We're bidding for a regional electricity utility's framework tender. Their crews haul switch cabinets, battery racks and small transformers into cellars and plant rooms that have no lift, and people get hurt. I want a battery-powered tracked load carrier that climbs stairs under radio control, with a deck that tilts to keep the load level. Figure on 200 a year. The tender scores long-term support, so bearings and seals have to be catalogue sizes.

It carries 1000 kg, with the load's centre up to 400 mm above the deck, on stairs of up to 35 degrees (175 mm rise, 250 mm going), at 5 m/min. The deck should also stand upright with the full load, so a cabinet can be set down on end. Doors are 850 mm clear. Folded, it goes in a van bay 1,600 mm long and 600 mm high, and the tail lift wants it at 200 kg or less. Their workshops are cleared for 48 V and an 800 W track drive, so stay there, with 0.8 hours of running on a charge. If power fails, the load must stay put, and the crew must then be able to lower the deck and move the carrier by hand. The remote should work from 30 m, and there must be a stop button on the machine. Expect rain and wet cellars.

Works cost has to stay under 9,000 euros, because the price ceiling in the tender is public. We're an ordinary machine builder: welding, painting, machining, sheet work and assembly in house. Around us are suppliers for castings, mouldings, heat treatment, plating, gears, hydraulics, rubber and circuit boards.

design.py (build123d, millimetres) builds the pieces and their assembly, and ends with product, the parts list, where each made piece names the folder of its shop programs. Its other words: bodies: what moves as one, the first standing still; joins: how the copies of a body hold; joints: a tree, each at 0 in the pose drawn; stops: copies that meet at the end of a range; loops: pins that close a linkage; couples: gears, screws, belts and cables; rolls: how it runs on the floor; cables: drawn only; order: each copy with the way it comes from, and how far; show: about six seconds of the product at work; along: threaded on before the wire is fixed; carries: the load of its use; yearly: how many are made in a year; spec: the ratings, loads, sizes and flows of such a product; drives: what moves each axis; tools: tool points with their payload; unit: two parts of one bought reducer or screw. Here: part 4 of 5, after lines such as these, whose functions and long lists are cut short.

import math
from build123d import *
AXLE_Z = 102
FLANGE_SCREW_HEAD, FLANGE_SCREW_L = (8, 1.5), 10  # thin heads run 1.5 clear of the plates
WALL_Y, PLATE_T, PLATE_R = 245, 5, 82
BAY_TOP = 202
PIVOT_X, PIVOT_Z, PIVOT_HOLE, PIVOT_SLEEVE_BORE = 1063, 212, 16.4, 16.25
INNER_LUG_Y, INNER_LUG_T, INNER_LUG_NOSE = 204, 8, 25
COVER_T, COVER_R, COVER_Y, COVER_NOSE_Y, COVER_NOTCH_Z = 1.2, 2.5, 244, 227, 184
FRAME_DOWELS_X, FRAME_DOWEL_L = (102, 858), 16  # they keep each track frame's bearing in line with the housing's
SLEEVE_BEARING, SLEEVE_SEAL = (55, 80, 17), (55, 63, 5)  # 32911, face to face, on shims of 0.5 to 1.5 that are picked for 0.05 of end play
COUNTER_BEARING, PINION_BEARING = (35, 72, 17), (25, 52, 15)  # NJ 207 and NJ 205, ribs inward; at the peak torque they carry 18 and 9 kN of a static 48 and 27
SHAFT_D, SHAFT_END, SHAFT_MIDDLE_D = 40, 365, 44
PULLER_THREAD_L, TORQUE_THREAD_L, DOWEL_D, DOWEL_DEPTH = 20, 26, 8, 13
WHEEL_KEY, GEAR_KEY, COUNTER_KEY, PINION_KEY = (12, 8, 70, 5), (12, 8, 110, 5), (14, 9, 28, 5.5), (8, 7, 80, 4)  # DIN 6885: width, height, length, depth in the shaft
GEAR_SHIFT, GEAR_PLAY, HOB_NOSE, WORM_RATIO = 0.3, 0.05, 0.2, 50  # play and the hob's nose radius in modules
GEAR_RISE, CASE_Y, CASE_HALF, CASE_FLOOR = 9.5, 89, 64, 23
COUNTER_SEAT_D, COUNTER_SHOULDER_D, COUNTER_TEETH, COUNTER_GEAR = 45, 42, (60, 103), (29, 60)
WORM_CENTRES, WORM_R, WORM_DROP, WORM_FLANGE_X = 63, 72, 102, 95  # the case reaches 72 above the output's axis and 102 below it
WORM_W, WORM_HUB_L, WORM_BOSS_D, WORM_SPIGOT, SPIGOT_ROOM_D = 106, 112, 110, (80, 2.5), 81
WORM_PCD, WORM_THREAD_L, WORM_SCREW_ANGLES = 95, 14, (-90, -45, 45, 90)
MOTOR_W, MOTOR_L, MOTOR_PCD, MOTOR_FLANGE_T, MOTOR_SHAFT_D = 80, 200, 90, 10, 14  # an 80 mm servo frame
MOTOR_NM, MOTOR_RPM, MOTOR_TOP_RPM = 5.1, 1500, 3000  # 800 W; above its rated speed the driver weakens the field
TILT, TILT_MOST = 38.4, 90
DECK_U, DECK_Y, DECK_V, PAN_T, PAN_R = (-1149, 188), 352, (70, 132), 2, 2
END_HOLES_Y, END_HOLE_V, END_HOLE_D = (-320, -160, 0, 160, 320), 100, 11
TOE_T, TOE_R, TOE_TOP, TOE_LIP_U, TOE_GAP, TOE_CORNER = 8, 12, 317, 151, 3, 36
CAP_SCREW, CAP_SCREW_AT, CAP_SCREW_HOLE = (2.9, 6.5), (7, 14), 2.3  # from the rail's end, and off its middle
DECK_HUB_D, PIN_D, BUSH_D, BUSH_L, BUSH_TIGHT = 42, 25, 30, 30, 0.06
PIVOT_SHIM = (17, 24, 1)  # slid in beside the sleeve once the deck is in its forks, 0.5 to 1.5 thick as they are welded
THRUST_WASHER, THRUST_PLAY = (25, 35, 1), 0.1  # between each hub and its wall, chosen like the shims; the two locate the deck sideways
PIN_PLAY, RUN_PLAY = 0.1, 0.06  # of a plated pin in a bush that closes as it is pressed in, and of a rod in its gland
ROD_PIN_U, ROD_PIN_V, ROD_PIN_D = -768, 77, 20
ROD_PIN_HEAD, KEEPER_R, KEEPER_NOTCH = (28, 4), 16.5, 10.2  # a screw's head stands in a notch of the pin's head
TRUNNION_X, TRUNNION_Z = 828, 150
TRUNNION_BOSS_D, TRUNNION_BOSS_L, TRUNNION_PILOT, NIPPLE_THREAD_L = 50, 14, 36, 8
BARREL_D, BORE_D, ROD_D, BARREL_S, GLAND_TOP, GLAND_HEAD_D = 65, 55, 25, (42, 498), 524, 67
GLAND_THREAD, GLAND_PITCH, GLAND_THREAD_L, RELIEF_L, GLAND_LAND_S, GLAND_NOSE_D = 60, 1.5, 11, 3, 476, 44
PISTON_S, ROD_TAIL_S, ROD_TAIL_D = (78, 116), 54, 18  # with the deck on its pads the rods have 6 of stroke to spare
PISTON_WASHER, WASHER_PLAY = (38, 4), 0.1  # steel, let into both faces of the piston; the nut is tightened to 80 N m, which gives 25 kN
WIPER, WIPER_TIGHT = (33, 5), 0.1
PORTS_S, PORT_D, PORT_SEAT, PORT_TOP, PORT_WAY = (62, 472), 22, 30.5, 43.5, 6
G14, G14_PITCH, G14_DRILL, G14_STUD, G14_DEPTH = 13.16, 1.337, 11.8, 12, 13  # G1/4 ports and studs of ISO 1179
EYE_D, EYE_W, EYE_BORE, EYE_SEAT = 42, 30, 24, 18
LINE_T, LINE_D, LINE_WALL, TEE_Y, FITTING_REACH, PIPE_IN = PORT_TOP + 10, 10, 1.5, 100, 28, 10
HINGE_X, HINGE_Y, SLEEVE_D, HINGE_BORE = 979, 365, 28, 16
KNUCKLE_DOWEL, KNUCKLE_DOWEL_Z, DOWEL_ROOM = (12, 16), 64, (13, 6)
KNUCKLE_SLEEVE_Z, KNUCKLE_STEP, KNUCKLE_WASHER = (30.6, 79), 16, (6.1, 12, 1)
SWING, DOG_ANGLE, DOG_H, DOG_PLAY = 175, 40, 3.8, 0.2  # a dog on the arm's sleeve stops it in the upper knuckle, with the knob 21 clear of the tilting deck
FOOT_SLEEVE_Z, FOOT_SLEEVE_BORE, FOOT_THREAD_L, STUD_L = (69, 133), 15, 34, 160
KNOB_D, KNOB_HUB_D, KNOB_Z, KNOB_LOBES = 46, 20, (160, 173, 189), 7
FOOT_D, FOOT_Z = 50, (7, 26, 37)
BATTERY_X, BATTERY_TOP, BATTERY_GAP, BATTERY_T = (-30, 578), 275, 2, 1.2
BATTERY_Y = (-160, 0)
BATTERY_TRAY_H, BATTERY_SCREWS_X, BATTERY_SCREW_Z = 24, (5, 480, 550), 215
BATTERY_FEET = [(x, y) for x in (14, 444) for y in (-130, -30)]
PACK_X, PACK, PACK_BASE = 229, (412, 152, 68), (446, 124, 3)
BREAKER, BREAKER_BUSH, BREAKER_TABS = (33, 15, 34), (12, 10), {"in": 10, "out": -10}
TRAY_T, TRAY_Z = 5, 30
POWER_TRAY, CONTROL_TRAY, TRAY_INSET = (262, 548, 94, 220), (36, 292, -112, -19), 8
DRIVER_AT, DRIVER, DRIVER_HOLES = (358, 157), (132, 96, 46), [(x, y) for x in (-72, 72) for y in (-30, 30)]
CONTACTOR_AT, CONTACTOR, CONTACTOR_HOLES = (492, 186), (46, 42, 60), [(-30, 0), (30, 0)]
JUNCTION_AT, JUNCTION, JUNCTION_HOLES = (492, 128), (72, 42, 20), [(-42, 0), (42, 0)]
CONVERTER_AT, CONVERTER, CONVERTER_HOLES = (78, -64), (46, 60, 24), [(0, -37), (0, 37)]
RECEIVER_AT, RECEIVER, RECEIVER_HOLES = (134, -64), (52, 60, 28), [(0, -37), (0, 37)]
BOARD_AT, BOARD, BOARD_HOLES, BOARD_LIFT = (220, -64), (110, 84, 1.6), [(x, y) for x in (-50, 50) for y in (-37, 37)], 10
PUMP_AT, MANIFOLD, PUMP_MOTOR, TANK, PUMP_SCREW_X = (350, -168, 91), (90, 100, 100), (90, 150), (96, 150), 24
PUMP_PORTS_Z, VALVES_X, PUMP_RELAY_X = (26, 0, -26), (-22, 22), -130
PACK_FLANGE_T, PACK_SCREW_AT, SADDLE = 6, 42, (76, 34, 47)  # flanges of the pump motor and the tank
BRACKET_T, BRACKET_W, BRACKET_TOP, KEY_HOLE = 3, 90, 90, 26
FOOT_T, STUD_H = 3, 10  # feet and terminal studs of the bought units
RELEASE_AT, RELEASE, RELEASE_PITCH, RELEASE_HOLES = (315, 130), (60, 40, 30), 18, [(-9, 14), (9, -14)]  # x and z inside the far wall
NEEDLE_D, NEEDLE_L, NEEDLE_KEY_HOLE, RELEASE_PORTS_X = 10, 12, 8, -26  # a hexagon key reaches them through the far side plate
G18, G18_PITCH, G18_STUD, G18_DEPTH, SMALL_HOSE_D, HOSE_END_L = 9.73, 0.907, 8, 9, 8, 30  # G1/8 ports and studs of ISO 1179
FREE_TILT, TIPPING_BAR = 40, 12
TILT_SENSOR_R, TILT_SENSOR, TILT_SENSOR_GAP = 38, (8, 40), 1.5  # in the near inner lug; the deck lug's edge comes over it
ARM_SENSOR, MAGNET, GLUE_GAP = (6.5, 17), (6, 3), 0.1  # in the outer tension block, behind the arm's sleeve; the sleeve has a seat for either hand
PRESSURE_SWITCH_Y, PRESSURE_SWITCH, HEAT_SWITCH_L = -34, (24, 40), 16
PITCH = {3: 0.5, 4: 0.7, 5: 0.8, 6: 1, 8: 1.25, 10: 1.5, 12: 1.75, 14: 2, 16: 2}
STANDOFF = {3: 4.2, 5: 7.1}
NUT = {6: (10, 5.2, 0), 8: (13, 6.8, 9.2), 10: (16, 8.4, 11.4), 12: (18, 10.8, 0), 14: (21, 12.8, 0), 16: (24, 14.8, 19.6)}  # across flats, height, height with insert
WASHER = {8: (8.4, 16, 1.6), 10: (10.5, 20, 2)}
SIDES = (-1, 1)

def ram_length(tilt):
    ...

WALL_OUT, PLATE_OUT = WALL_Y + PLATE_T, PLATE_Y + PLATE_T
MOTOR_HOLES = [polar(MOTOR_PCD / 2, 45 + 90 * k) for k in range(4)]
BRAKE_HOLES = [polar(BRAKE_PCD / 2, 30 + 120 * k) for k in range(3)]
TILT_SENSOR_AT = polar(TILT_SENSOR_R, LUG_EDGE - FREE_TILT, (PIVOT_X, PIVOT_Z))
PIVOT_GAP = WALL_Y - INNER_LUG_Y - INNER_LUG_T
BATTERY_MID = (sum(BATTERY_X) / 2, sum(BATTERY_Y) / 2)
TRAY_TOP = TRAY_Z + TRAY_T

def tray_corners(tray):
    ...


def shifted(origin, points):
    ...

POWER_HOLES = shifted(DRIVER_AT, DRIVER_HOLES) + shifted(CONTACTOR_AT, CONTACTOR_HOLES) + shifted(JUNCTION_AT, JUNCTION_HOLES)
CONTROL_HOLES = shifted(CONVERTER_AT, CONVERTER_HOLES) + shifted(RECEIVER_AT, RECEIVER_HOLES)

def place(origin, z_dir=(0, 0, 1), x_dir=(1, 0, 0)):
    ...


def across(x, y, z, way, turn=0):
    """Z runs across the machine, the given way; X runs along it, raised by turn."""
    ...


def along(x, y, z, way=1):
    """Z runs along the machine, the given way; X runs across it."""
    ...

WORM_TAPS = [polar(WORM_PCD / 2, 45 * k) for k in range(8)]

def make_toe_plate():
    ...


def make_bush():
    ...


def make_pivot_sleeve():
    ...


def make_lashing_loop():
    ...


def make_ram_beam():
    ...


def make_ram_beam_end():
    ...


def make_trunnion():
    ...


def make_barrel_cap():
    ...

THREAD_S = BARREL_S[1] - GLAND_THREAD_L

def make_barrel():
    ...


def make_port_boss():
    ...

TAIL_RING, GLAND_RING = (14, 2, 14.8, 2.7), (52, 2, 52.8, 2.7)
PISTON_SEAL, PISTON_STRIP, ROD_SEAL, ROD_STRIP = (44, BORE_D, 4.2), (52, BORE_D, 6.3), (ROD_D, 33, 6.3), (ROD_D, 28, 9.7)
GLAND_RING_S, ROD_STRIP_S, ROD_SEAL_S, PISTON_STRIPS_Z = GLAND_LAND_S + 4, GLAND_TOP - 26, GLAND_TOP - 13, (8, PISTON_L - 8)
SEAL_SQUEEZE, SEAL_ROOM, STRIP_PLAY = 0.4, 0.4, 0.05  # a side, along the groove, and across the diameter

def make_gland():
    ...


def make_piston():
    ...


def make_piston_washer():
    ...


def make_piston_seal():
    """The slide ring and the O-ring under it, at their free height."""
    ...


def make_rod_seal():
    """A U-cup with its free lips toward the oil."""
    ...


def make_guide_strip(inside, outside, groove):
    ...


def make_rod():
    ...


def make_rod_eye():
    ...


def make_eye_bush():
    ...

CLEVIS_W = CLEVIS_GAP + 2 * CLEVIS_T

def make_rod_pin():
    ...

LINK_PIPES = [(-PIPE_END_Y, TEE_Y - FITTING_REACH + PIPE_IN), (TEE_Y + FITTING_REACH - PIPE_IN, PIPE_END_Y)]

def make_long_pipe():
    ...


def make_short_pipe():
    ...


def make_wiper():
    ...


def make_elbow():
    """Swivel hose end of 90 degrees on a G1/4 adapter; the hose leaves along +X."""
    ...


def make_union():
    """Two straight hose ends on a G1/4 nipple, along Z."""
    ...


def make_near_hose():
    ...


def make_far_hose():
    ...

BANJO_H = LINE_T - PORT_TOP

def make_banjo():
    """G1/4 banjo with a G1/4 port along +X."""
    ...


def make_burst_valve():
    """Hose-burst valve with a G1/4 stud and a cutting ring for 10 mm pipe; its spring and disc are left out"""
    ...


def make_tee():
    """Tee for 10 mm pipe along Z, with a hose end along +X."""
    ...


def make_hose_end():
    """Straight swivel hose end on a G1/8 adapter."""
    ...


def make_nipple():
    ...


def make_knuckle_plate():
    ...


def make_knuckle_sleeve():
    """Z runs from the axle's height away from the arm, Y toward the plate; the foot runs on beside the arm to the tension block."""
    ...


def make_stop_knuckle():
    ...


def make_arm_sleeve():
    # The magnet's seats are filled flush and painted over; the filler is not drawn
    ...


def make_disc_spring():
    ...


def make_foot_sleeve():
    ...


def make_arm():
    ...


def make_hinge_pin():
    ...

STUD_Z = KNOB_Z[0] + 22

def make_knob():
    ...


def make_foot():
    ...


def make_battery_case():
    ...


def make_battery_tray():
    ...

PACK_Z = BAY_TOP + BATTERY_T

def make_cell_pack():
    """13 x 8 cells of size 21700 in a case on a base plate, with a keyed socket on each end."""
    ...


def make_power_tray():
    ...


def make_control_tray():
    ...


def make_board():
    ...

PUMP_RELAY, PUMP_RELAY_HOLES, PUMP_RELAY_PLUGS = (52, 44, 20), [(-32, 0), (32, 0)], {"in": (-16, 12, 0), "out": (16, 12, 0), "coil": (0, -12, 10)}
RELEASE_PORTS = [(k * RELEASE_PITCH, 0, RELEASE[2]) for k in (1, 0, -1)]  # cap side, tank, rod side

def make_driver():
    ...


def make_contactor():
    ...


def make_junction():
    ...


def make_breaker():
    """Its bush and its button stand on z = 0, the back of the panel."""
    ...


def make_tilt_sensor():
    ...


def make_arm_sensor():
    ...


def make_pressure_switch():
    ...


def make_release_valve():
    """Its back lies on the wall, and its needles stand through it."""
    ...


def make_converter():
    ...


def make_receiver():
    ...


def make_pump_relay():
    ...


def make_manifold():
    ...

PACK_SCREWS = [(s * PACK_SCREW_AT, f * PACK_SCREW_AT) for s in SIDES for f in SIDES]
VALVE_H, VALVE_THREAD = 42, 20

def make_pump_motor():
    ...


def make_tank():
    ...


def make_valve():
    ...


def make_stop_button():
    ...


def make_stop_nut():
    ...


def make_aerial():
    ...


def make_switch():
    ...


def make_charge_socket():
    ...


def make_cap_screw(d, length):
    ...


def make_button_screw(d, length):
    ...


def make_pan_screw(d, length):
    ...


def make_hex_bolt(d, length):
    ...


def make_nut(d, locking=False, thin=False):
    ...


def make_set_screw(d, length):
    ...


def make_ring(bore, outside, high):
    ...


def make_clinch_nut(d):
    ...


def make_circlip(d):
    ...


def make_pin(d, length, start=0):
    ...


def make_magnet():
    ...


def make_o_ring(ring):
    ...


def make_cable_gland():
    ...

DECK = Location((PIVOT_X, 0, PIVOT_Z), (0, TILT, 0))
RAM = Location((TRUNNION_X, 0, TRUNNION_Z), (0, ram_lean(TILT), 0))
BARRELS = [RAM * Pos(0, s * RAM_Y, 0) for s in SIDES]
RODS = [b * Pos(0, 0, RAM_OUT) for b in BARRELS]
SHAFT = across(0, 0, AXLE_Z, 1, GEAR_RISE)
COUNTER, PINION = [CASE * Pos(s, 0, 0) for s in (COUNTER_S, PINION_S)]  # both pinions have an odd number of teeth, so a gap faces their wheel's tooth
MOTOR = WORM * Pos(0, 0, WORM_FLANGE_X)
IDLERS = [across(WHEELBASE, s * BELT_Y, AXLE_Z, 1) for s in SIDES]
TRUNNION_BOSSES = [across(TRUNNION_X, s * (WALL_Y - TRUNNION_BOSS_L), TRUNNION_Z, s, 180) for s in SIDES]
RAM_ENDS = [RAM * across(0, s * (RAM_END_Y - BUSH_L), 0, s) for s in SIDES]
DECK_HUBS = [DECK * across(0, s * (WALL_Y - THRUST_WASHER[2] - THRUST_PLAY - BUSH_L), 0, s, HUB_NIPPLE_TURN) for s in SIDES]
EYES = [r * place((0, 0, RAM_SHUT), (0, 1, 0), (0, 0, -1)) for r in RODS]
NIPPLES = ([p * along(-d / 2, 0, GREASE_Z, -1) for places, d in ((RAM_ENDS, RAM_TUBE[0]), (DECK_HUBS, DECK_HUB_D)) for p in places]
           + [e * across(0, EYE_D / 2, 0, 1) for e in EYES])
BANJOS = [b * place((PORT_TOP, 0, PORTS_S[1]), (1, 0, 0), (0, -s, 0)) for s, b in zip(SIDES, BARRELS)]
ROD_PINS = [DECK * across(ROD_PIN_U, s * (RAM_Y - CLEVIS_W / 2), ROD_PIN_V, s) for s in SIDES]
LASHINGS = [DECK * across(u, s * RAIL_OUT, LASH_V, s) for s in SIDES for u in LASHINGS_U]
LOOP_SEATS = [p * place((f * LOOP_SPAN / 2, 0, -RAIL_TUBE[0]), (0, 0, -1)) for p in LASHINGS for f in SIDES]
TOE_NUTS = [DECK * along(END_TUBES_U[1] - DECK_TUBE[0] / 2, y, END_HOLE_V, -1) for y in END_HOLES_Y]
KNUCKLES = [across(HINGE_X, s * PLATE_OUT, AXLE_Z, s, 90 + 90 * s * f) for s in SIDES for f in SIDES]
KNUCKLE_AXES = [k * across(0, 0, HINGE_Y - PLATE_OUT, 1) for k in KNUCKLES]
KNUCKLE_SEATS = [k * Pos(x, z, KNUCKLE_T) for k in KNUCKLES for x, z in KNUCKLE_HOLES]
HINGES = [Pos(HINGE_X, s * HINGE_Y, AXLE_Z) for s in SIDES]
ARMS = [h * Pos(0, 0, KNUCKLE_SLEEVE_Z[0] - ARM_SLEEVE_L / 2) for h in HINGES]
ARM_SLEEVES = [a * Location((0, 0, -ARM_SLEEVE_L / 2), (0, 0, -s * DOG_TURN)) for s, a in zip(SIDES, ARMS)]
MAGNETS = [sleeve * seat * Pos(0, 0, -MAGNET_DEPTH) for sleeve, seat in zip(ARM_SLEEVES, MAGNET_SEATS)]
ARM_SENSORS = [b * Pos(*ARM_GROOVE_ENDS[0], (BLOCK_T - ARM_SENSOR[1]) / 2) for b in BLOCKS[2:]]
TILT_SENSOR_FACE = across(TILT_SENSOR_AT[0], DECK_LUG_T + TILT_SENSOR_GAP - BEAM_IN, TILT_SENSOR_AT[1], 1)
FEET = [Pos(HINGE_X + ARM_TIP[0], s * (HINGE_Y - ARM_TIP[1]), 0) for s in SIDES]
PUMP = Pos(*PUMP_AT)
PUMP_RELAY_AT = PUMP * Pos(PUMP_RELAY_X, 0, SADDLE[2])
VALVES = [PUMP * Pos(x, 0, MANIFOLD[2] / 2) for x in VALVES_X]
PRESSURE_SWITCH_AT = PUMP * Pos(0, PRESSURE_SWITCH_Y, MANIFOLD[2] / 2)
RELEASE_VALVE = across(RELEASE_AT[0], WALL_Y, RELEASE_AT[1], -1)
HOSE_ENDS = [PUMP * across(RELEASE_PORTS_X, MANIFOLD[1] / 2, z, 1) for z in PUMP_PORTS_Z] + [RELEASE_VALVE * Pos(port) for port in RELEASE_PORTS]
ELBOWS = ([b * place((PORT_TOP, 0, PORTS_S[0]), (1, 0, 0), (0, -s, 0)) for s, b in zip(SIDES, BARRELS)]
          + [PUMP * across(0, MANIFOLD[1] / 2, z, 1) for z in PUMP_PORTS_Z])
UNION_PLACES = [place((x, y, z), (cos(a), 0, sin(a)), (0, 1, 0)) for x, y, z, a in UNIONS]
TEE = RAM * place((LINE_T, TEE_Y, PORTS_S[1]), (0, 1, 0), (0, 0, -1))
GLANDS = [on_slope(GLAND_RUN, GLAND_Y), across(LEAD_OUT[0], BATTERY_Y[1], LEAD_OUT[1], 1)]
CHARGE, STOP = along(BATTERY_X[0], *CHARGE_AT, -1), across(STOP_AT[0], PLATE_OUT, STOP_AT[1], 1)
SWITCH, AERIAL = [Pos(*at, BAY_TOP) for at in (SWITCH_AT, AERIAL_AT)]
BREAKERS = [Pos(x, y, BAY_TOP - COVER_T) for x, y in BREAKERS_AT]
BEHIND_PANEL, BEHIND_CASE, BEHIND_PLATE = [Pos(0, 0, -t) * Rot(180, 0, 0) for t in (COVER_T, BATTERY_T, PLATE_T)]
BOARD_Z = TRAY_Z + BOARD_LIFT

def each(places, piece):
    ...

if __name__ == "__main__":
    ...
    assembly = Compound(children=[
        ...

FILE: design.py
        *each(LASHINGS, make_lashing_loop()),  # Lashing loop
        *each(LOOP_SEATS, make_ring(*WASHER[8])),  # Loop washer
        *each([p * Pos(0, 0, WASHER[8][2]) for p in LOOP_SEATS], make_nut(8, locking=True)),  # Loop nut
        DECK * make_toe_plate(),  # Toe plate-1
        *each([DECK * along(DECK_U[1] + TOE_T, y, END_HOLE_V) for y in END_HOLES_Y], make_button_screw(10, 65)),  # Toe screw
        *each(TOE_NUTS, make_ring(*WASHER[10])),  # Toe washer
        *each([p * Pos(0, 0, WASHER[10][2]) for p in TOE_NUTS], make_nut(10, locking=True)),  # Toe nut
        *each(DECK_HUBS + RAM_ENDS, make_bush()),  # Pivot bush
        *each([across(PIVOT_X, s * WALL_Y, PIVOT_Z, -s) for s in SIDES], make_pivot_sleeve()),  # Pivot sleeve
        *each([across(PIVOT_X, s * (WALL_Y - PIVOT_GAP), PIVOT_Z, s) for s in SIDES], make_ring(*PIVOT_SHIM)),  # Pivot shim
        *each([across(PIVOT_X, s * WALL_Y, PIVOT_Z, -s) for s in SIDES], make_ring(*THRUST_WASHER)),  # Thrust washer
        *each([across(PIVOT_X, s * WALL_OUT, PIVOT_Z, s, 30) for s in SIDES], make_hex_bolt(16, 70)),  # Pivot bolt
        *each([across(PIVOT_X, s * INNER_LUG_Y, PIVOT_Z, -s) for s in SIDES], make_nut(16, locking=True)),  # Pivot nut

        across(TRUNNION_X, 0, TRUNNION_Z, 1) * make_trunnion(),  # Trunnion shaft-1

        *each([b * along((PIN_D - PIN_PLAY) / 2 + 12, 0, TRUNNION_BOSS_L / 2) for b in TRUNNION_BOSSES], make_set_screw(6, 12)),  # Trunnion set screw
        RAM * across(0, 0, 0, 1) * make_ram_beam(),  # Cylinder beam-1
        *each(RAM_ENDS, make_ram_beam_end()),  # Cylinder beam end
        *each(NIPPLES, make_nipple()),  # Grease nipple
        *each(BARRELS, make_barrel_cap()),  # Barrel cap
        *each(BARRELS, make_barrel()),  # Barrel
        *each([b * along(PORT_SEAT, 0, s) for b in BARRELS for s in PORTS_S], make_port_boss()),  # Port boss
        *each(BARRELS, make_gland()),  # Cylinder gland
        *each([b * Pos(0, 0, GLAND_RING_S) for b in BARRELS], make_o_ring(GLAND_RING)),  # Gland seal
        *each([b * Pos(0, 0, ROD_SEAL_S) for b in BARRELS], make_rod_seal()),  # Rod seal
        *each([b * Pos(0, 0, ROD_STRIP_S) for b in BARRELS], make_guide_strip(*ROD_STRIP)),  # Rod guide strip
        *each([b * Pos(0, 0, GLAND_TOP - WIPER[1]) for b in BARRELS], make_wiper()),  # Wiper
        *each(RODS, make_rod()),  # Piston rod
        *each([r * Pos(0, 0, PISTON_S[0]) for r in RODS], make_piston()),  # Piston
        *each([r * Pos(0, 0, z) for r in RODS for z in (PISTON_S[0], PISTON_S[1] - PISTON_WASHER[1])], make_piston_washer()),  # Piston washer
        *each([r * Pos(0, 0, sum(PISTON_S) / 2) for r in RODS], make_piston_seal()),  # Piston seal
        *each([r * Pos(0, 0, PISTON_S[0] + z) for r in RODS for z in PISTON_STRIPS_Z], make_guide_strip(PISTON_STRIP[0], BORE_D - STRIP_PLAY, PISTON_STRIP[2])),  # Piston guide strip
        *each([r * Pos(0, 0, sum(PISTON_S) / 2) for r in RODS], make_o_ring(TAIL_RING)),  # Tail seal
        *each([r * place((0, 0, PISTON_S[0]), (0, 0, -1)) for r in RODS], make_nut(16, locking=True)),  # Piston nut
        *each(EYES, make_rod_eye()),  # Rod eye
        *each(EYES, make_eye_bush()),  # Eye bush
        *each(ROD_PINS, make_rod_pin()),  # Rod pin
        *each([p * Pos(0, 0, CLEVIS_W + 0.2) for p in ROD_PINS], make_circlip(ROD_PIN_D)),  # Rod pin circlip
        *each([p * place((-KEEPER_R, 0, 0), (0, 0, -1)) for p in ROD_PINS], make_cap_screw(6, 8)),  # Keeper screw
        *each(BANJOS, make_banjo()),  # Banjo
        *each([b * along(FITTING_REACH, 0, BANJO_H) for b in BANJOS], make_burst_valve()),  # Burst valve
        TEE * make_tee(),  # Tee-1
        RAM * across(LINE_T, LINK_PIPES[0][0], PORTS_S[1], 1) * make_long_pipe(),  # Long pipe-1
        RAM * across(LINE_T, LINK_PIPES[1][0], PORTS_S[1], 1) * make_short_pipe(),  # Short pipe-1
        *each(ELBOWS[:2], make_elbow()),  # Cylinder elbow
        *each(ELBOWS[2:], make_elbow()),  # Hose elbow
        *each(UNION_PLACES, make_union()),  # Hose union
        Location() * make_near_hose(),  # Near pump hose-1
        Location() * make_far_hose(),  # Far pump hose-1

        *each(KNUCKLES, make_knuckle_plate()),  # Knuckle plate
        *each(KNUCKLE_AXES[::2], make_knuckle_sleeve()),  # Knuckle sleeve
        *each(KNUCKLE_AXES[1::2], make_stop_knuckle()),  # Stop knuckle
        *each([k * Pos(0, KNUCKLE_DOWEL_Z, -PLATE_T) for k in KNUCKLES], make_pin(*KNUCKLE_DOWEL)),  # Knuckle dowel
        *each(KNUCKLE_SEATS, make_ring(*KNUCKLE_WASHER)),  # Knuckle washer
        *each([p * Pos(0, 0, KNUCKLE_WASHER[2]) for p in KNUCKLE_SEATS], make_cap_screw(6, 14)),  # Knuckle screw
        *each([h * Pos(0, 0, KNUCKLE_SLEEVE_Z[1]) for h in HINGES], make_hinge_pin()),  # Hinge pin
        *each([h * place((0, 0, -KNUCKLE_SLEEVE_Z[1] - 0.2), (0, 0, -1)) for h in HINGES], make_circlip(HINGE_BORE)),  # Hinge circlip
        *each([h * Pos(0, 0, -KNUCKLE_SLEEVE_Z[0]) for h in HINGES], make_disc_spring()),  # Disc spring
        *each(ARM_SLEEVES, make_arm_sleeve()),  # Arm sleeve
        *each(MAGNETS, make_magnet()),  # Arm magnet
        *each([a * place((0, 0, 0), (0, 0, -s)) for s, a in zip(SIDES, ARMS)], make_arm()),  # Outrigger arm
        *each([f * Pos(0, 0, FOOT_SLEEVE_Z[0]) for f in FEET], make_foot_sleeve()),  # Foot sleeve
        *each([f * Pos(0, 0, STUD_Z) for f in FEET], make_pin(14, STUD_L, -STUD_L)),  # Foot screw
        *each(FEET, make_knob()),  # Knob
        *each([f * Pos(0, 0, FOOT_Z[2]) for f in FEET], make_nut(14)),  # Foot nut
        *each(FEET, make_foot()),  # Foot

        Pos(*BATTERY_MID, BAY_TOP) * make_battery_tray(),  # Battery tray-1
        *each([Pos(x, y, PACK_Z + PACK_BASE[2]) for x, y in BATTERY_FEET], make_button_screw(5, 10)),  # Battery screw
        *each([across(x, BATTERY_Y[1] - 2 * BATTERY_T, BATTERY_SCREW_Z, -1) for x in BATTERY_SCREWS_X], make_clinch_nut(4)),  # Clinch nut M4
        Pos(PACK_X, BATTERY_MID[1], PACK_Z) * make_cell_pack(),  # Cell pack-1
        Pos(*BATTERY_MID, BATTERY_TOP) * make_battery_case(),  # Battery case-1
        *each([across(x, BATTERY_Y[1], BATTERY_SCREW_Z, 1) for x in BATTERY_SCREWS_X], make_pan_screw(4, 6)),  # Battery case screw
        *each(GLANDS, make_cable_gland()),  # Cable gland
        CHARGE * make_charge_socket(),  # Charge socket-1
        SWITCH * make_switch(),  # Power switch-1
        AERIAL * make_aerial(),  # Aerial-1
        *each([GLANDS[0] * BEHIND_PANEL, GLANDS[1] * BEHIND_CASE, CHARGE * BEHIND_CASE, SWITCH * BEHIND_PANEL, AERIAL * BEHIND_PANEL], make_nut(16, thin=True)),  # Panel nut
        STOP * make_stop_button(),  # Stop button-1
        STOP * BEHIND_PLATE * make_stop_nut(),  # Stop button nut-1
        Pos(0, 0, TRAY_Z) * make_power_tray(),  # Power tray-1
        Pos(0, 0, TRAY_Z) * make_control_tray(),  # Control tray-1
        *each([Pos(x, y, TRAY_TOP) for x, y in tray_corners(POWER_TRAY) + tray_corners(CONTROL_TRAY)], make_pan_screw(5, 12)),  # Tray screw
        Pos(*DRIVER_AT, TRAY_TOP) * make_driver(),  # Motor driver-1
        Pos(*CONTACTOR_AT, TRAY_TOP) * make_contactor(),  # Main contactor-1
        Pos(*JUNCTION_AT, TRAY_TOP) * make_junction(),  # Terminal block-1
        BREAKERS[0] * make_breaker(),  # Main breaker-1
        BREAKERS[1] * make_breaker(),  # Control breaker-1
        *each([b * Pos(0, 0, COVER_T) for b in BREAKERS], make_nut(BREAKER_BUSH[0], thin=True)),  # Breaker nut
        Pos(*CONVERTER_AT, TRAY_TOP) * make_converter(),  # Converter-1
        Pos(*RECEIVER_AT, TRAY_TOP) * make_receiver(),  # Radio receiver-1
        *each([Pos(x, y, TRAY_TOP + FOOT_T) for x, y in POWER_HOLES + CONTROL_HOLES] + [PUMP_RELAY_AT * Pos(x, y, FOOT_T) for x, y in PUMP_RELAY_HOLES], make_pan_screw(4, 8)),  # Unit screw
        *each([Pos(x, y, TRAY_Z) for x, y in shifted(BOARD_AT, BOARD_HOLES)], make_ring(3, STANDOFF[3], BOARD_LIFT)),  # Board standoff
        Pos(*BOARD_AT, BOARD_Z) * make_board(),  # Control board-1
        *each([Pos(x, y, BOARD_Z + BOARD[2]) for x, y in shifted(BOARD_AT, BOARD_HOLES)], make_pan_screw(3, 6)),  # Board screw
        PUMP * make_manifold(),  # Pump manifold-1
        PUMP * make_pump_motor(),  # Pump motor-1
        PUMP * make_tank(),  # Oil tank-1
        *each([PUMP * along(s * (MANIFOLD[0] / 2 + PACK_FLANGE_T), y, z, s) for s in SIDES for y, z in PACK_SCREWS], make_cap_screw(6, 16)),  # Power pack screw
        *each(VALVES, make_valve()),  # Solenoid valve
        PUMP_RELAY_AT * make_pump_relay(),  # Pump contactor-1
        *each([PUMP * place((s * PUMP_SCREW_X, 0, -MANIFOLD[2] / 2 - BRACKET_T), (0, 0, -1)) for s in SIDES], make_hex_bolt(10, 20)),  # Pump screw
        RELEASE_VALVE * make_release_valve(),  # Release valve-1
        *each([RELEASE_VALVE * Pos(x, y, RELEASE[2]) for x, y in RELEASE_HOLES], make_cap_screw(6, 35)),  # Release valve screw
        *each(HOSE_ENDS, make_hose_end()),  # Hose end

        PRESSURE_SWITCH_AT * make_pressure_switch(),  # Pressure switch-1
        TILT_SENSOR_FACE * make_tilt_sensor(),  # Tilt sensor-1
        *each([across(TILT_SENSOR_AT[0], -y, TILT_SENSOR_AT[1], f) for y, f in ((INNER_LUG_Y + INNER_LUG_T, -1), (INNER_LUG_Y, 1))], make_nut(TILT_SENSOR[0], thin=True)),  # Sensor nut
        *each(ARM_SENSORS, make_arm_sensor()),  # Arm sensor
    ])


# ================================================================ the product
RED, GREY, BLACK = "#b81f27 paint", "#c3c5c6 paint", "#19191a paint"
ZINC, BRIGHT, ALUMINIUM, STAINLESS, BLACKENED = "zinc steel", "steel", "aluminium", "stainless steel", "blackened steel"
S235, S355, C45, GEAR_STEEL, AL6061, AL5052, SS304 = ("mild steel S235", "structural steel S355", "steel C45", "case-hardening steel 16MnCr5",
                                                      "aluminium 6061-T6", "aluminium 5052-H32", "stainless steel 304")
TEMPERED = "alloy steel 42CrMo4"
X, Y, Z = Vector(1, 0, 0), Vector(0, 1, 0), Vector(0, 0, 1)


def made(material, finish, *names, **more):
    return {name: {"folder": name.lower().replace(" ", "_"), "material": material, "finish": finish, **more} for name in names}


def bought(what, finish=None, **more):
    return {"bought": what, **({"finish": finish} if finish else {}), **more}


def thread(d, start, end, male=False, pitch=None):
    return {"male": male, "d": d, "pitch": pitch or PITCH[d], "from": list(start), "to": list(end)}


def bearing(name, what, grams=None):
    """grams: of the inner ring, and of the outer one with what rolls in it."""
    inner, outer = [{"material": "bearing steel 100Cr6", "grams": g} for g in grams] if grams else ({}, {})
    return {f"{name} bearing inner": bought(what, BRIGHT, **inner), f"{name} bearing outer": bought(what, "dark grey steel", **outer)}


def n(name, *numbers):
    """Copies by their numbers."""
    return [f"{name}-{k}" for k in numbers or (1,)]


def row(name, count, which=1):
    """The first, second or further run of so many copies."""
    return n(name, *range(count * (which - 1) + 1, count * which + 1))


def one(name, k=1):
    return f"{name}-{k}"


def point(where, x=0, y=0, z=0):
    return list((where * Pos(x, y, z)).position)


def way(where, x=0, y=0, z=1):
    return list(Vector(point(where, x, y, z)) - where.position)


PORT = [thread(G14, (0, 0, 0), (0, 0, -G14_STUD), True, G14_PITCH)]
FINE_16 = [thread(16, (0, 0, 0), (0, 0, -12), True, 1.5)]
SMALL_PORT = [thread(G18, (0, 0, 0), (0, 0, -G18_STUD), True, G18_PITCH)]
WORM_NM, WORM_PEAK_NM = 135, 180
WORM_BOX = f"self-locking worm gearbox NMRV 063, {WORM_RATIO}:1, synthetic oil, continuous duty with {WORM_NM} N m at 1400 rpm and 90 at 3000, 220 N m for starts"
DRIVE_MOTOR = f"brushless motor 48 V 800 W, {MOTOR_NM} N m at {MOTOR_RPM} rpm, {MOTOR_TOP_RPM} rpm at most, with Hall sensors, thermistor and a hexagon on its tail"
MOTOR_BRAKE = "spring-applied brake 24 V 12 W, 4 N m"

pieces = {
    **made(S355, RED, "Inner wall", "Far inner wall", "Inner lug", "Rear beam", "Trunnion boss", "Side plate", "Far side plate", "Bearing boss", "Track beam", "Frame post", "Winding tube"),
    **made(S235, RED, "Belly pan", "Cross plate", "Cover ledge", "Pump bracket"),
    **made(S355, GREY, "Deck beam", "End tube", "Cross tube", "Stub tube", "Side rail", "Rail gusset", "Lug gusset", "Deck lug", "Deck hub", "Clevis plate",
           "Outer tension block", "Knuckle plate", "Knuckle sleeve", "Stop knuckle", "Arm sleeve", "Outrigger arm", "Toe plate"),
    **made(S355, GREY, "Foot sleeve", threads=[thread(14, (0, 0, FOOT_SLEEVE_Z[1] - FOOT_SLEEVE_Z[0]), (0, 0, FOOT_SLEEVE_Z[1] - FOOT_SLEEVE_Z[0] - FOOT_THREAD_L))]),
    **made(S235, GREY, "Deck pan", "Guard plate", "Toe sleeve", "Loop sleeve"),
    **made(AL6061, GREY, "Tension block"),
    **made(S355, BLACK, "Cylinder beam", "Cylinder beam end", "Barrel cap", "Port boss"),
    **made(S355, BLACK, "Barrel", threads=[thread(GLAND_THREAD, (0, 0, BARREL_S[1]), (0, 0, THREAD_S), False, GLAND_PITCH)]),
    **made(AL6061, BLACK, "Cylinder gland", threads=[thread(GLAND_THREAD, (0, 0, BARREL_S[1] - RELIEF_L), (0, 0, THREAD_S), True, GLAND_PITCH)]),
    **made(S355, "chrome", "Piston rod", "Rod eye"),
    **made(S355, ZINC, "Lashing loop"),
    **made(S235, ZINC, "Lashing plate", "Long pipe", "Short pipe", "Idler spacer", "Wheel spacer", "Torque spacer"),
    **made(C45, ZINC, "Idler axle", "Pivot sleeve"),
    **made(TEMPERED, ZINC, "Rod pin", "Trunnion shaft", "Hinge pin"),
    **made(TEMPERED, BRIGHT, "Drive shaft", "Piston washer"),
    **made(C45, BLACKENED, "Wheel hub"),
    **made(GEAR_STEEL, BRIGHT, "Output gear", "Countershaft", "Counter gear", "Pinion shaft"),
    **made(AL6061, ALUMINIUM, "Bearing housing", "Idler", "Drive wheel", "Gear case half", "Far gear case half", "Piston"),
    **made("aluminium 7075-T6", "dark grey aluminium", "Track shoe"),
    **made(AL5052, ALUMINIUM, "Power tray", "Control tray", "Battery tray", "Wheel flange"),
    **made(SS304, STAINLESS, "Bay cover", "Battery case"),
    **{name: bought("solid bronze bush ISO 4379 C {} x {} x {}".format(*size), "bronze", material="phosphor bronze")
       for name, size in (("Pivot bush", (PIN_D, BUSH_D, BUSH_L)), ("Eye bush", (ROD_PIN_D, EYE_BORE, EYE_W)))},
    **made("HDPE", "black plastic", "Slide guide", "Lower guide"),
    **made("rubber", "black rubber", "Rest pad"),
    **made("FR4", "green", "Control board"),
    "Track": bought("high-torque track belt HTD 2552-8M, 65 wide, carbon cords in hard polyurethane, with fabric-faced teeth and 51 rubber cleats, 15 kN working pull", "#2b2a29 rubber",
                    material="rubber", grams=2800),
    **bearing("Idler", "BEARING 6205"),
    **bearing("Pinion", "cylindrical roller bearing NJ 205 E, 25 x 52 x 15, C0 27 kN", (40, 95)),
    **bearing("Shaft", "ball bearing 6008-2RS, 40 x 68 x 15", (60, 130)),
    **bearing("Output", "tapered roller bearing 32911, 55 x 80 x 17, C0 70 kN", (95, 185)),
    **bearing("Counter", "cylindrical roller bearing NJ 207 E, 35 x 72 x 17, C0 48 kN", (90, 215)),
    "Output seal": bought("shaft seal {} x {} x {}".format(*SLEEVE_SEAL), "black rubber", material="rubber NBR"),
    "Worm case": bought(WORM_BOX, "#3d5f92 paint", material="aluminium A380", grams=3700,
                        threads=[thread(8, (x, s * WORM_W / 2, z), (x, s * (WORM_W / 2 - WORM_THREAD_L), z)) for s in SIDES for x, z in WORM_TAPS]
                        + [thread(6, (WORM_FLANGE_X, y, z - WORM_CENTRES), (WORM_FLANGE_X - 14, y, z - WORM_CENTRES)) for y, z in MOTOR_HOLES]),
    "Worm wheel": bought(WORM_BOX, "bronze", material="phosphor bronze", grams=2000),
    "Worm": bought(WORM_BOX, BRIGHT, material=GEAR_STEEL, grams=520),
    "Heat switch": bought("screw-in thermal switch M8, opens at 85 C, 24 V 1 A", "brass", material="brass C360", grams=18, threads=[thread(8, (0, 0, 0), (0, 0, -8), True)]),
    "Motor stator": bought(DRIVE_MOTOR, BLACK, material=AL6061, grams=3400, threads=[thread(4, (x, y, MOTOR_L), (x, y, MOTOR_L - 11)) for x, y in BRAKE_HOLES]),
    "Motor rotor": bought(DRIVE_MOTOR, BRIGHT, material=C45, grams=1500),
    "Brake body": bought(MOTOR_BRAKE, ZINC, material=S235, grams=750),
    "Brake disc": bought(MOTOR_BRAKE, "dark grey steel", material=S235, grams=90),
    "Pump manifold": bought("power pack manifold with gear pump 2 l/min, relief valves set to 140 bar (100 on the rod side), load-holding check valves with throttles, and gauge ports", ALUMINIUM, material=AL6061, grams=2600,
                            threads=[thread(G14, (0, MANIFOLD[1] / 2, z), (0, MANIFOLD[1] / 2 - G14_DEPTH, z), False, G14_PITCH) for z in PUMP_PORTS_Z]
                            + [thread(G18, (RELEASE_PORTS_X, MANIFOLD[1] / 2, z), (RELEASE_PORTS_X, MANIFOLD[1] / 2 - G18_DEPTH, z), False, G18_PITCH) for z in PUMP_PORTS_Z]
                            + [thread(G14, (0, PRESSURE_SWITCH_Y, MANIFOLD[2] / 2), (0, PRESSURE_SWITCH_Y, MANIFOLD[2] / 2 - G14_DEPTH), False, G14_PITCH)]
                            + [thread(10, (s * PUMP_SCREW_X, 0, -MANIFOLD[2] / 2), (s * PUMP_SCREW_X, 0, 20 - MANIFOLD[2] / 2)) for s in SIDES]
                            + [thread(6, (s * MANIFOLD[0] / 2, y, z), (s * (MANIFOLD[0] / 2 - 14), y, z)) for s in SIDES for y, z in PACK_SCREWS]
                            + [thread(VALVE_THREAD, (x, 0, MANIFOLD[2] / 2), (x, 0, MANIFOLD[2] / 2 - 14), False, 1.5) for x in VALVES_X]),
    "Pump motor": bought("DC pump motor 48 V 800 W, short duty, with thermal switch", BLACK, material=S235, grams=3400,
                         threads=[thread(4, (PUMP_RELAY_X + x, y, SADDLE[2]), (PUMP_RELAY_X + x, y, SADDLE[2] - 8)) for x, y in PUMP_RELAY_HOLES]),
    "Oil tank": bought("power pack tank 0.9 l with breather cap, filled with HLP 32", BLACK, material=S235, grams=1300),
    "Solenoid valve": bought("cartridge valve M20x1.5, 3/2, 250 bar, coil 24 V 18 W", "black plastic", material=S235, grams=260, threads=[thread(VALVE_THREAD, (0, 0, 0), (0, 0, -12), True, 1.5)]),
    "Release valve": bought("twin needle valve for emergency release, G1/8, 250 bar, 1 l/min", ALUMINIUM, material=AL6061, grams=230,
                            threads=[thread(G18, (x, y, z), (x, y, z - G18_DEPTH), False, G18_PITCH) for x, y, z in RELEASE_PORTS]),
    "Hose end": bought("hose end DN4 on a G1/8 adapter with elastomer seal, 330 bar", ZINC, material=S235, threads=SMALL_PORT),
    "Pressure switch": bought(f"piston pressure switch G1/4 with snubber and elastomer seal, opens at {TIPPING_BAR} bar, bears 300 bar, 24 V 1 A", ZINC, material=S235, grams=90, threads=PORT),
    "Tilt sensor": bought("inductive sensor M8x1, 3 mm range, PNP, normally closed, IP67, 24 V 0.2 W", "chrome", material=SS304, grams=15,
                          threads=[thread(TILT_SENSOR[0], (0, 0, 0), (0, 0, TILT_SENSOR[1]), True, 1)]),
    "Arm sensor": bought("Hall switch 6.5 mm with side lead, PNP, normally open, IP67, 24 V 0.2 W", "black plastic", material="PA6", grams=4),
    "Arm magnet": bought("MAGNET {}x{}".format(*MAGNET), GREY),
    "Pump contactor": bought("contactor 48 V 80 A, coil 24 V 8 W", "black plastic", material="PA6-GF30", grams=220),
    "Cylinder elbow": bought("hose end 90 deg DN6 on a G1/4 hose-burst valve with elastomer seal, 330 bar", ZINC, material=S235, threads=PORT),
    "Hose elbow": bought("hose end 90 deg DN6 on a G1/4 adapter with elastomer seal, 330 bar", ZINC, material=S235, threads=PORT),
    "Hose union": bought("two hose ends DN6 on a G1/4 nipple, 330 bar", ZINC, material=S235),
    **{f"{hand} pump hose": bought("hydraulic hose DN6 2SC, 400 bar", "black rubber", material="rubber NBR") for hand in ("Near", "Far")},
    "Banjo": bought("banjo fitting G1/4 with elastomer seals and a G1/4 port, 315 bar", BLACKENED, material=S235,
                    threads=PORT + [thread(G14, (FITTING_REACH, 0, BANJO_H), (FITTING_REACH - G14_DEPTH, 0, BANJO_H), False, G14_PITCH)]),
    "Burst valve": bought("hose-burst valve G1/4 with elastomer seal, for 10 mm pipe, shuts at 4 l/min, 315 bar", ZINC, material=S235, threads=PORT),
    "Tee": bought("cutting-ring tee for 10 mm pipe with DN6 hose end, 315 bar", ZINC, material=S235),
    "Flange screw": bought(f"thin-head socket screw M4x{FLANGE_SCREW_L}", ZINC, material=C45, threads=[thread(4, (0, 0, 0), (0, 0, -FLANGE_SCREW_L), True)]),
    "Grease nipple": bought("grease nipple DIN 71412 M6", ZINC, material=S235, threads=[thread(6, (0, 0, 0), (0, 0, -5.5), True)]),
    **{name: bought(f"ORING {ring[0]}x{ring[1]}", "black rubber", material="rubber NBR")
       for name, ring in (("Tail seal", TAIL_RING), ("Gland seal", GLAND_RING))},
    "Piston seal": bought("double-acting piston seal {1} x {0} x {2}, polyurethane on an O-ring, 250 bar".format(*PISTON_SEAL), "#2f6fb5 plastic", material="TPU"),
    "Rod seal": bought("polyurethane U-cup rod seal {} x {} x {}, 400 bar".format(*ROD_SEAL), "#2f6fb5 plastic", material="TPU"),
    **{name: bought(f"guide strip {ring[2]} x {(ring[1] - ring[0]) / 2}, bronze-filled PTFE, cut to length", "#6b5636 plastic", material="PTFE", flexible=True)
       for name, ring in (("Piston guide strip", PISTON_STRIP), ("Rod guide strip", ROD_STRIP))},
    "Wiper": bought("metal-cased rod wiper 25 x 33 x 5", "black rubber", material="rubber NBR"),
    "Grommet": bought("slit rubber grommet 14 x 25 x 1.5", "black rubber", material="rubber NBR"),
    "Lead grommet": bought("rubber grommet 4 x 10 x 5", "black rubber", material="rubber NBR"),
    "Sensor grommet": bought("rubber grommet 3 x 10 x 1.5", "black rubber", material="rubber NBR"),
    "Belly plug": bought("blind rubber grommet 26 x 1.5", "black rubber", material="rubber NBR"),
    "Disc spring": bought("disc spring DIN 2093 C 31.5 x 16.3 x 0.8, 1.85 high when free", BLACKENED, material="spring steel", flexible=True),
    **{name: bought(f"shim ring DIN 988 {size}", ZINC, material=S235)
       for name, size in (("Bearing shim", "55 x 68 x 1"), ("Pivot shim", "17 x 24 x 1"), ("Thrust washer", "25 x 35 x 1"), ("Knuckle washer", "6 x 12 x 1"))},
    "Rail cap": bought("ribbed tube plug 60 x 30", "black plastic", material="HDPE"),
    "Knob": bought("star knob 46 with M14 insert", "#e0211c plastic", material="PA6", grams=45, threads=[thread(14, (0, 0, KNOB_Z[0]), (0, 0, STUD_Z))]),
    "Foot": bought("levelling foot 50 with M14 insert", "black rubber", material="PA6", grams=90, threads=[thread(14, (0, 0, FOOT_Z[2]), (0, 0, STUD_Z - STUD_L))]),
    "Foot screw": bought(f"ROD M14x{STUD_L}", BLACKENED),

    "Cell pack": bought("lithium-ion battery 48 V 40 Ah, 13S8P, with a 60 A protection board that resets itself, 80 A short-circuit fuse and thermistor", "#2a62b0 plastic", material="PVC", grams=8600),
    "Motor driver": bought("brushless motor driver 48 V 50 A, limited to 35 A from rest and 21 A running, with ramps, field weakening, an overheat input and a 24 V brake output", "#202226 paint", material=AL6061, grams=750),
    "Main contactor": bought("contactor 48 V 100 A, coil 24 V 5 W", "black plastic", material="PA6-GF30", grams=350),
    "Terminal block": bought("terminal block 58 V 80 A with a battery socket and two studs", "#5a2a20 plastic", material="PA6-GF30", grams=90),
    **{name: bought(f"push-to-reset circuit breaker 58 V {amps} A with M12 bush, in place of a fuse", "black plastic", material="PA6-GF30", grams=30,
                    threads=[thread(BREAKER_BUSH[0], (0, 0, 0), (0, 0, BREAKER_BUSH[1]), True, 1)]) for name, amps in (("Main breaker", 50), ("Control breaker", 5))},
    "Converter": bought("DC converter 48 V to 24 V 5 A, short-circuit proof", ALUMINIUM, material=AL6061, grams=150),
    "Radio receiver": bought("radio receiver 433 MHz 24 V 1 W, four hold-to-run outputs and a 5 A stop relay, 50 m", "#d8a518 plastic", material="ABS", grams=110),
    "Stop button": bought("emergency stop button 22 mm, IP67, 24 V 6 A, breaking contact, with plug", "#d11a1a plastic", material="PA6", grams=55, threads=[thread(22, (0, 0, 0), (0, 0, -14), True, 1)]),
    "Stop button nut": bought("ring nut M22x1", "black plastic", material="PA6", threads=[thread(22, (0, 0, 0), (0, 0, 6), False, 1)]),
    "Aerial": bought("puck aerial 433 MHz with M16 stud", "black plastic", material="ABS", grams=40, threads=FINE_16),
    "Power switch": bought("latching push switch 16 mm, 60 V 5 A", "black plastic", material="PA6", grams=18, threads=FINE_16),
    "Charge socket": bought("keyed charging socket GX16, 60 V 5 A", "chrome", material="zinc", grams=14, threads=FINE_16),
    "Cable gland": bought("GLAND M16", "black plastic"),
    "Panel nut": bought("ISO4035 M16x1.5"), "Breaker nut": bought("ISO4035 M12x1"), "Sensor nut": bought("ISO4035 M8x1"),
    **{name: bought(f"circlip DIN 471 {d}", BLACKENED, material="spring steel", flexible=True)
       for name, d in (("Shaft circlip", SHAFT_D), ("Counter circlip", COUNTER_SEAT_D), ("Pinion circlip", PINION_BEARING[0]),
                       ("Rod pin circlip", ROD_PIN_D), ("Hinge circlip", HINGE_BORE))},
    **{name: bought("parallel key DIN 6885 A {} x {} x {}".format(*key), BRIGHT, material=TEMPERED)
       for name, key in (("Wheel key", WHEEL_KEY), ("Gear key", GEAR_KEY), ("Counter key", COUNTER_KEY), ("Pinion key", PINION_KEY))},
    **{name: bought(what, BLACKENED) for name, what in {
        "Housing screw": "ISO4762 M5x16", "Beam screw": "ISO4017 M6x16", "Block screw": "ISO4762 M8x14", "Case screw": "ISO4762 M8x140", "Torque screw": "ISO4762 M12x55",
        "Motor screw": "ISO4762 M6x20", "Power pack screw": "ISO4762 M6x16", "Brake screw": "ISO4762 M4x45", "Knuckle screw": "ISO4762 M6x14", "Keeper screw": "ISO4762 M6x8", "Pivot bolt": "ISO4017 M16x70",
        "Trunnion set screw": "ISO4026 M6x12", "Hub screw": "ISO4762 M8x20", "Post screw": "ISO4762 M10x30", "Release valve screw": "ISO4762 M6x35"}.items()},
    **{name: bought(what, ZINC) for name, what in {
        "Tension screw": "ISO4762 M8x45", "Tension washer": "ISO7089 M8", "Cover screw": "ISO7045 M5x8", "Nose screw": "ISO7045 M5x6", "Guide screw": "ISO10642 M4x12",
        "Case dowel": "ISO2338 8x24", "Case nut": "ISO7040 M8", "Loop washer": "ISO7089 M8", "Loop nut": "ISO7040 M8", "Toe screw": "ISO7380 M10x65",
        "Toe washer": "ISO7089 M10", "Toe nut": "ISO7040 M10", "Pivot nut": "ISO7040 M16", "Piston nut": "ISO7040 M16",
        "Frame dowel": f"ISO2338 {DOWEL_D}x{FRAME_DOWEL_L}", "Knuckle dowel": "ISO2338 {}x{}".format(*KNUCKLE_DOWEL),
        "Foot nut": "ISO4032 M14", "Battery screw": "ISO7380 M5x10", "Battery case screw": "ISO7045 M4x6", "Tray screw": "ISO7045 M5x12", "Unit screw": "ISO7045 M4x8",
        "Board screw": "ISO7045 M3x6", "Pump screw": "ISO4017 M10x20", "Tray standoff": "STANDOFF M5x10", "Board standoff": "STANDOFF M3x10",
        "Clinch nut M4": "CLINCH M4", "Clinch nut M5": "CLINCH M5", "Clinch nut M6": "CLINCH M6", "Shoe screw": "ISO10642 M6x12", "Rail cap screw": "TAPPING {}x{}".format(*CAP_SCREW)}.items()},
}

HANDS = ((1, -1, "near"), (2, 1, "far"))
WALLS, SIDE_PLATES, HALVES = n("Inner wall") + n("Far inner wall"), n("Side plate") + n("Far side plate"), n("Gear case half") + n("Far gear case half")
DECK_FRAME = (n("Deck pan") + row("Deck beam", 2) + row("End tube", 2) + row("Cross tube", 3) + row("Stub tube", 4) + row("Side rail", 2) + row("Rail gusset", 8)
              + row("Deck lug", 2) + row("Lug gusset", 2) + row("Deck hub", 2) + row("Clevis plate", 4) + n("Guard plate") + row("Toe sleeve", 10) + row("Loop sleeve", 8))
bodies = {
    "chassis": n("Belly pan"),
    "drive shaft": (n("Drive shaft") + row("Drive wheel", 2) + row("Wheel hub", 2) + row("Hub screw", 16) + row("Wheel flange", 4) + row("Flange screw", 16) + row("Wheel key", 2)
                    + n("Gear key") + row("Shaft bearing inner", 4) + row("Wheel spacer", 3) + row("Shaft circlip", 2) + n("Output gear") + n("Bearing shim", 3, 4) + row("Output bearing inner", 2)),
    "countershaft": n("Countershaft") + n("Counter gear") + n("Counter key") + n("Counter circlip") + row("Counter bearing inner", 2),
    "pinion shaft": n("Pinion shaft") + n("Pinion key") + n("Pinion circlip") + row("Pinion bearing inner", 2) + n("Idler spacer", 5) + n("Worm wheel"),
    "rotor": n("Motor rotor") + n("Worm") + n("Brake disc"),
    "deck": (DECK_FRAME + row("Rest pad", 2) + row("Rail cap", 4) + row("Rail cap screw", 4) + row("Lashing plate", 4) + row("Lashing loop", 4) + row("Loop washer", 8) + row("Loop nut", 8) + n("Toe plate")
             + row("Toe screw", 5) + row("Toe washer", 5) + row("Toe nut", 5) + row("Pivot bush", 2) + row("Rod pin", 2) + row("Rod pin circlip", 2) + row("Keeper screw", 2)
             + row("Grease nipple", 2, 2)),
    "barrels": (n("Cylinder beam") + row("Cylinder beam end", 2) + row("Pivot bush", 2, 2) + row("Grease nipple", 2) + row("Barrel cap", 2) + row("Barrel", 2) + row("Port boss", 4)
                + row("Cylinder gland", 2) + row("Gland seal", 2) + row("Rod seal", 2) + row("Rod guide strip", 2) + row("Wiper", 2) + row("Banjo", 2) + row("Burst valve", 2)
                + n("Tee") + n("Long pipe") + n("Short pipe") + row("Cylinder elbow", 2)),
}
for k, s, hand in HANDS:
    bodies[f"{hand} idler"] = n("Idler", k) + row("Idler bearing outer", 2, k) + row("Wheel flange", 2, k + 2) + row("Flange screw", 8, k + 2)
    bodies[f"{hand} rod"] = ([one(p, k) for p in ("Piston rod", "Piston", "Piston seal", "Tail seal", "Piston nut", "Rod eye", "Eye bush")] + row("Piston guide strip", 2, k)
                             + row("Piston washer", 2, k) + n("Grease nipple", k + 4))
    bodies[f"{hand} outrigger"] = [one(p, k) for p in ("Arm sleeve", "Arm magnet", "Outrigger arm", "Foot sleeve")]
    bodies[f"{hand} foot"] = [one(p, k) for p in ("Foot screw", "Knob", "Foot nut", "Foot")]


def join(how, piece, *others):
    return [[piece, other, how] for other in others]


def pairs(how, these, those):
    return [[a, b, how] for a, b in zip(these, those)]


# All welds are MIG welds.
# Each knob is bonded to its stud, and every screw without a locking nut is set with threadlocker; only their threads are listed
joins = (join("press", "Belly pan-1", *row("Tray standoff", 8), *row("Clinch nut M5", 3)) + join("press", "Bay cover-1", *n("Clinch nut M5", 4, 5, 6, 7))
         + join("press", "Battery tray-1", *row("Clinch nut M4", 3)) + join("press", "Control tray-1", *row("Board standoff", 4))
         + join("weld", "Belly pan-1", *WALLS, "Cross plate-1", "Pump bracket-1", "Rear beam-1") + join("weld", "Winding tube-1", "Belly pan-1", "Cross plate-1") + join("weld", "Rear beam-1", *WALLS, *row("Inner lug", 2))
         + join("weld", "Deck pan-1", *row("Deck beam", 2), *row("End tube", 2), *row("Cross tube", 3)) + join("weld", "Cross tube-3", "Guard plate-1")
         + join("weld", "Cross tube-1", *row("Clevis plate", 4)) + join("weld", "Cylinder beam-1", *row("Cylinder beam end", 2))
         + join("press", "Gear case half-1", *row("Case dowel", 2)) + join("press", "Countershaft-1", "Counter gear-1")
         + pairs("press", row("Knuckle plate", 4), row("Knuckle dowel", 4))
         + join("crimp", "Long pipe-1", "Burst valve-1", "Tee-1") + join("crimp", "Short pipe-1", "Burst valve-2", "Tee-1")
         + join("crimp", "Near pump hose-1", "Hose union-1", "Hose elbow-2") + join("crimp", "Far pump hose-1", "Hose union-2", "Hose elbow-1")
         + pairs("weld", row("Lashing plate", 4), row("Lashing loop", 4))
         + pairs("press", row("Pivot bush", 4), row("Deck hub", 2) + row("Cylinder beam end", 2))
         + join("press", "Drive shaft-1", *row("Shaft bearing inner", 4)) + join("press", "Output gear-1", *row("Output bearing inner", 2))
         + join("press", "Countershaft-1", *row("Counter bearing inner", 2)) + join("press", "Pinion shaft-1", *row("Pinion bearing inner", 2))
         + pairs("press", row("Shaft bearing outer", 4), row("Bearing housing", 2) + row("Bearing boss", 2))
         + join("snap", "Drive shaft-1", *row("Shaft circlip", 2)) + join("snap", "Countershaft-1", "Counter circlip-1") + join("snap", "Pinion shaft-1", "Pinion circlip-1")
         + pairs("snap", row("Rod pin", 2) + row("Hinge pin", 2), row("Rod pin circlip", 2) + row("Hinge circlip", 2)))
for k, s, hand in HANDS:
    joins += (join("weld", WALLS[k - 1], "Cross plate-1", one("Trunnion boss", k), one("Cover ledge", k)) + join("press", WALLS[k - 1], *row("Frame dowel", 2, k))
              + join("weld", SIDE_PLATES[k - 1], one("Track beam", k), one("Bearing boss", k)) + join("press", one("Track beam", k), *row("Clinch nut M6", 6, k))
              + join("weld", one("Track beam", k), *row("Frame post", 2, k)) + join("weld", SIDE_PLATES[k - 1], *row("Frame post", 2, k))
              + join("glue", one("Arm sensor", k), one("Outer tension block", k)) + join("glue", one("Arm magnet", k), one("Arm sleeve", k))
              + join("press", one("Idler", k), *row("Idler bearing outer", 2, k))
              + join("weld", one("Deck beam", k), *row("End tube", 2), *row("Cross tube", 3), *row("Stub tube", 2, k), one("Deck lug", k))
              + join("weld", one("Side rail", k), *row("Stub tube", 2, k), *row("Rail gusset", 4, k), *row("Loop sleeve", 4, k))
              + join("weld", one("End tube", k), *row("Toe sleeve", 5, k)) + join("weld", one("Deck lug", k), one("Deck hub", k), one("Lug gusset", k))
              + join("glue", one("Rest pad", k), one("Deck beam", k)) + join("press", one("Side rail", k), *row("Rail cap", 2, k))
              + join("weld", one("Barrel cap", k), one("Cylinder beam end", k), "Cylinder beam-1", one("Barrel", k)) + join("weld", one("Barrel", k), *row("Port boss", 2, k))
              + join("press", one("Wiper", k), one("Cylinder gland", k)) + join("weld", one("Piston rod", k), one("Rod eye", k)) + join("press", one("Eye bush", k), one("Rod eye", k))
              + join("press", HALVES[k - 1], one("Output seal", k), *[one(f"{shaft} bearing outer", k) for shaft in ("Output", "Counter", "Pinion")])
              + join("press", one("Piston seal", k), one("Piston", k)) + join("press", one("Rod seal", k), one("Cylinder gland", k))
              + pairs("weld", row("Knuckle plate", 2, k), n("Knuckle sleeve", k) + n("Stop knuckle", k))
              + join("weld", one("Outer tension block", k), *row("Knuckle plate", 2, k), one("Knuckle sleeve", k), one("Stop knuckle", k))
              + join("weld", one("Outrigger arm", k), one("Arm sleeve", k), one("Foot sleeve", k)))


def hinge(name, on, moves, where, axis=Y, **more):
    return {"name": name, "type": "hinge", "on": on, "moves": moves, "at": list(where), "axis": list(axis), **more}


FOOT_TRAVEL = (FOOT_SLEEVE_Z[1] - KNOB_Z[0], FOOT_SLEEVE_Z[0] - FOOT_Z[2] - NUT[14][1])
STROKE = [ram_length(t) - ram_length(TILT) for t in (0, TILT_MOST)]
FOOT_DOWN = -360 * FOOT_Z[0] / PITCH[14]
joints = [
    hinge("drive", "chassis", "drive shaft", SHAFT.position),
    hinge("countershaft", "chassis", "countershaft", point(COUNTER, z=CASE_HALF)),
    hinge("pinion shaft", "chassis", "pinion shaft", point(PINION, z=CASE_HALF)),
    hinge("rotor", "chassis", "rotor", point(MOTOR, z=MOTOR_L / 2), X),
    hinge("tilt", "chassis", "deck", DECK.position, range=[-TILT, TILT_MOST - TILT]),
    hinge("cylinder swing", "chassis", "barrels", RAM.position),
]
for k, s, hand in HANDS:
    joints += [
        hinge(f"{hand} idler", "chassis", f"{hand} idler", IDLERS[k - 1].position),
        {"name": f"{hand} stroke", "type": "slide", "on": "barrels", "moves": f"{hand} rod", "at": point(BARRELS[k - 1], z=GLAND_TOP), "axis": way(RAM), "range": STROKE},
        hinge(f"{hand} outrigger", "chassis", f"{hand} outrigger", HINGES[k - 1].position, -s * Z, range=[0, SWING], holds_by=[one("Disc spring", k), one("Arm sleeve", k)]),
        {"name": f"{hand} foot", "type": "screw", "on": f"{hand} outrigger", "moves": f"{hand} foot", "at": point(FEET[k - 1], z=AXLE_Z), "axis": list(Z), "pitch": PITCH[14],
         "range": [360 * t / PITCH[14] for t in FOOT_TRAVEL]},  # screwed on past the floor, the foot jacks the carrier up
    ]


def put(copies, direction=None, travel=None, **more):
    return {"put": copies, **({"from": list(direction), "travel": travel} if direction is not None else {}), **more}


def lead_in(copies, *moves):
    """By several straight moves, given from the place outward."""
    return {"put": copies, "path": [list(move) for move in moves]}


def group(name, *steps):
    return {"group": name, "steps": list(steps)}


def fit(copies, places, travel, sign=1):
    """Each copy comes in along its own Z."""
    return [put([c], sign * Vector(way(p)), travel) for c, p in zip(copies, places)]


U, V, S, T = Vector(way(DECK, 1, 0, 0)), Vector(way(DECK)), Vector(way(RAM)), Vector(way(RAM, 1, 0, 0))


def rings(name, k):
    return [one(f"{name} bearing inner", k), one(f"{name} bearing outer", k)]


def hull_steps():
    steps = [put(n("Belly pan")), put(row("Tray standoff", 8), -Z, 12), put(row("Clinch nut M5", 3), X, 10), put(n("Pump bracket"), Z, 30), put(n("Cross plate"), Z, 160), put(n("Winding tube"), Z, 160)]
    for k, s, _ in HANDS:
        steps += [group(f"wall {k}", put([WALLS[k - 1]]), put(n("Trunnion boss", k), -s * Y, 25), put(n("Cover ledge", k), -s * Y, 30)), put([f"@wall {k}"], s * Y, 60)]
    return steps + [group("rear beam", put(n("Rear beam")), put(row("Inner lug", 2), Z, 80)), put(["@rear beam"], Z, 140), put(row("Grommet", 3), X, 15),
                    put(n("Sensor grommet") + n("Belly plug", 3), X, 15), put(n("Lead grommet"), -Y, 15), put(n("Lead grommet", 2, 3), Y, 15),
                    *[put(row("Frame dowel", 2, k), s * Y, 10) for k, s, _ in HANDS]]
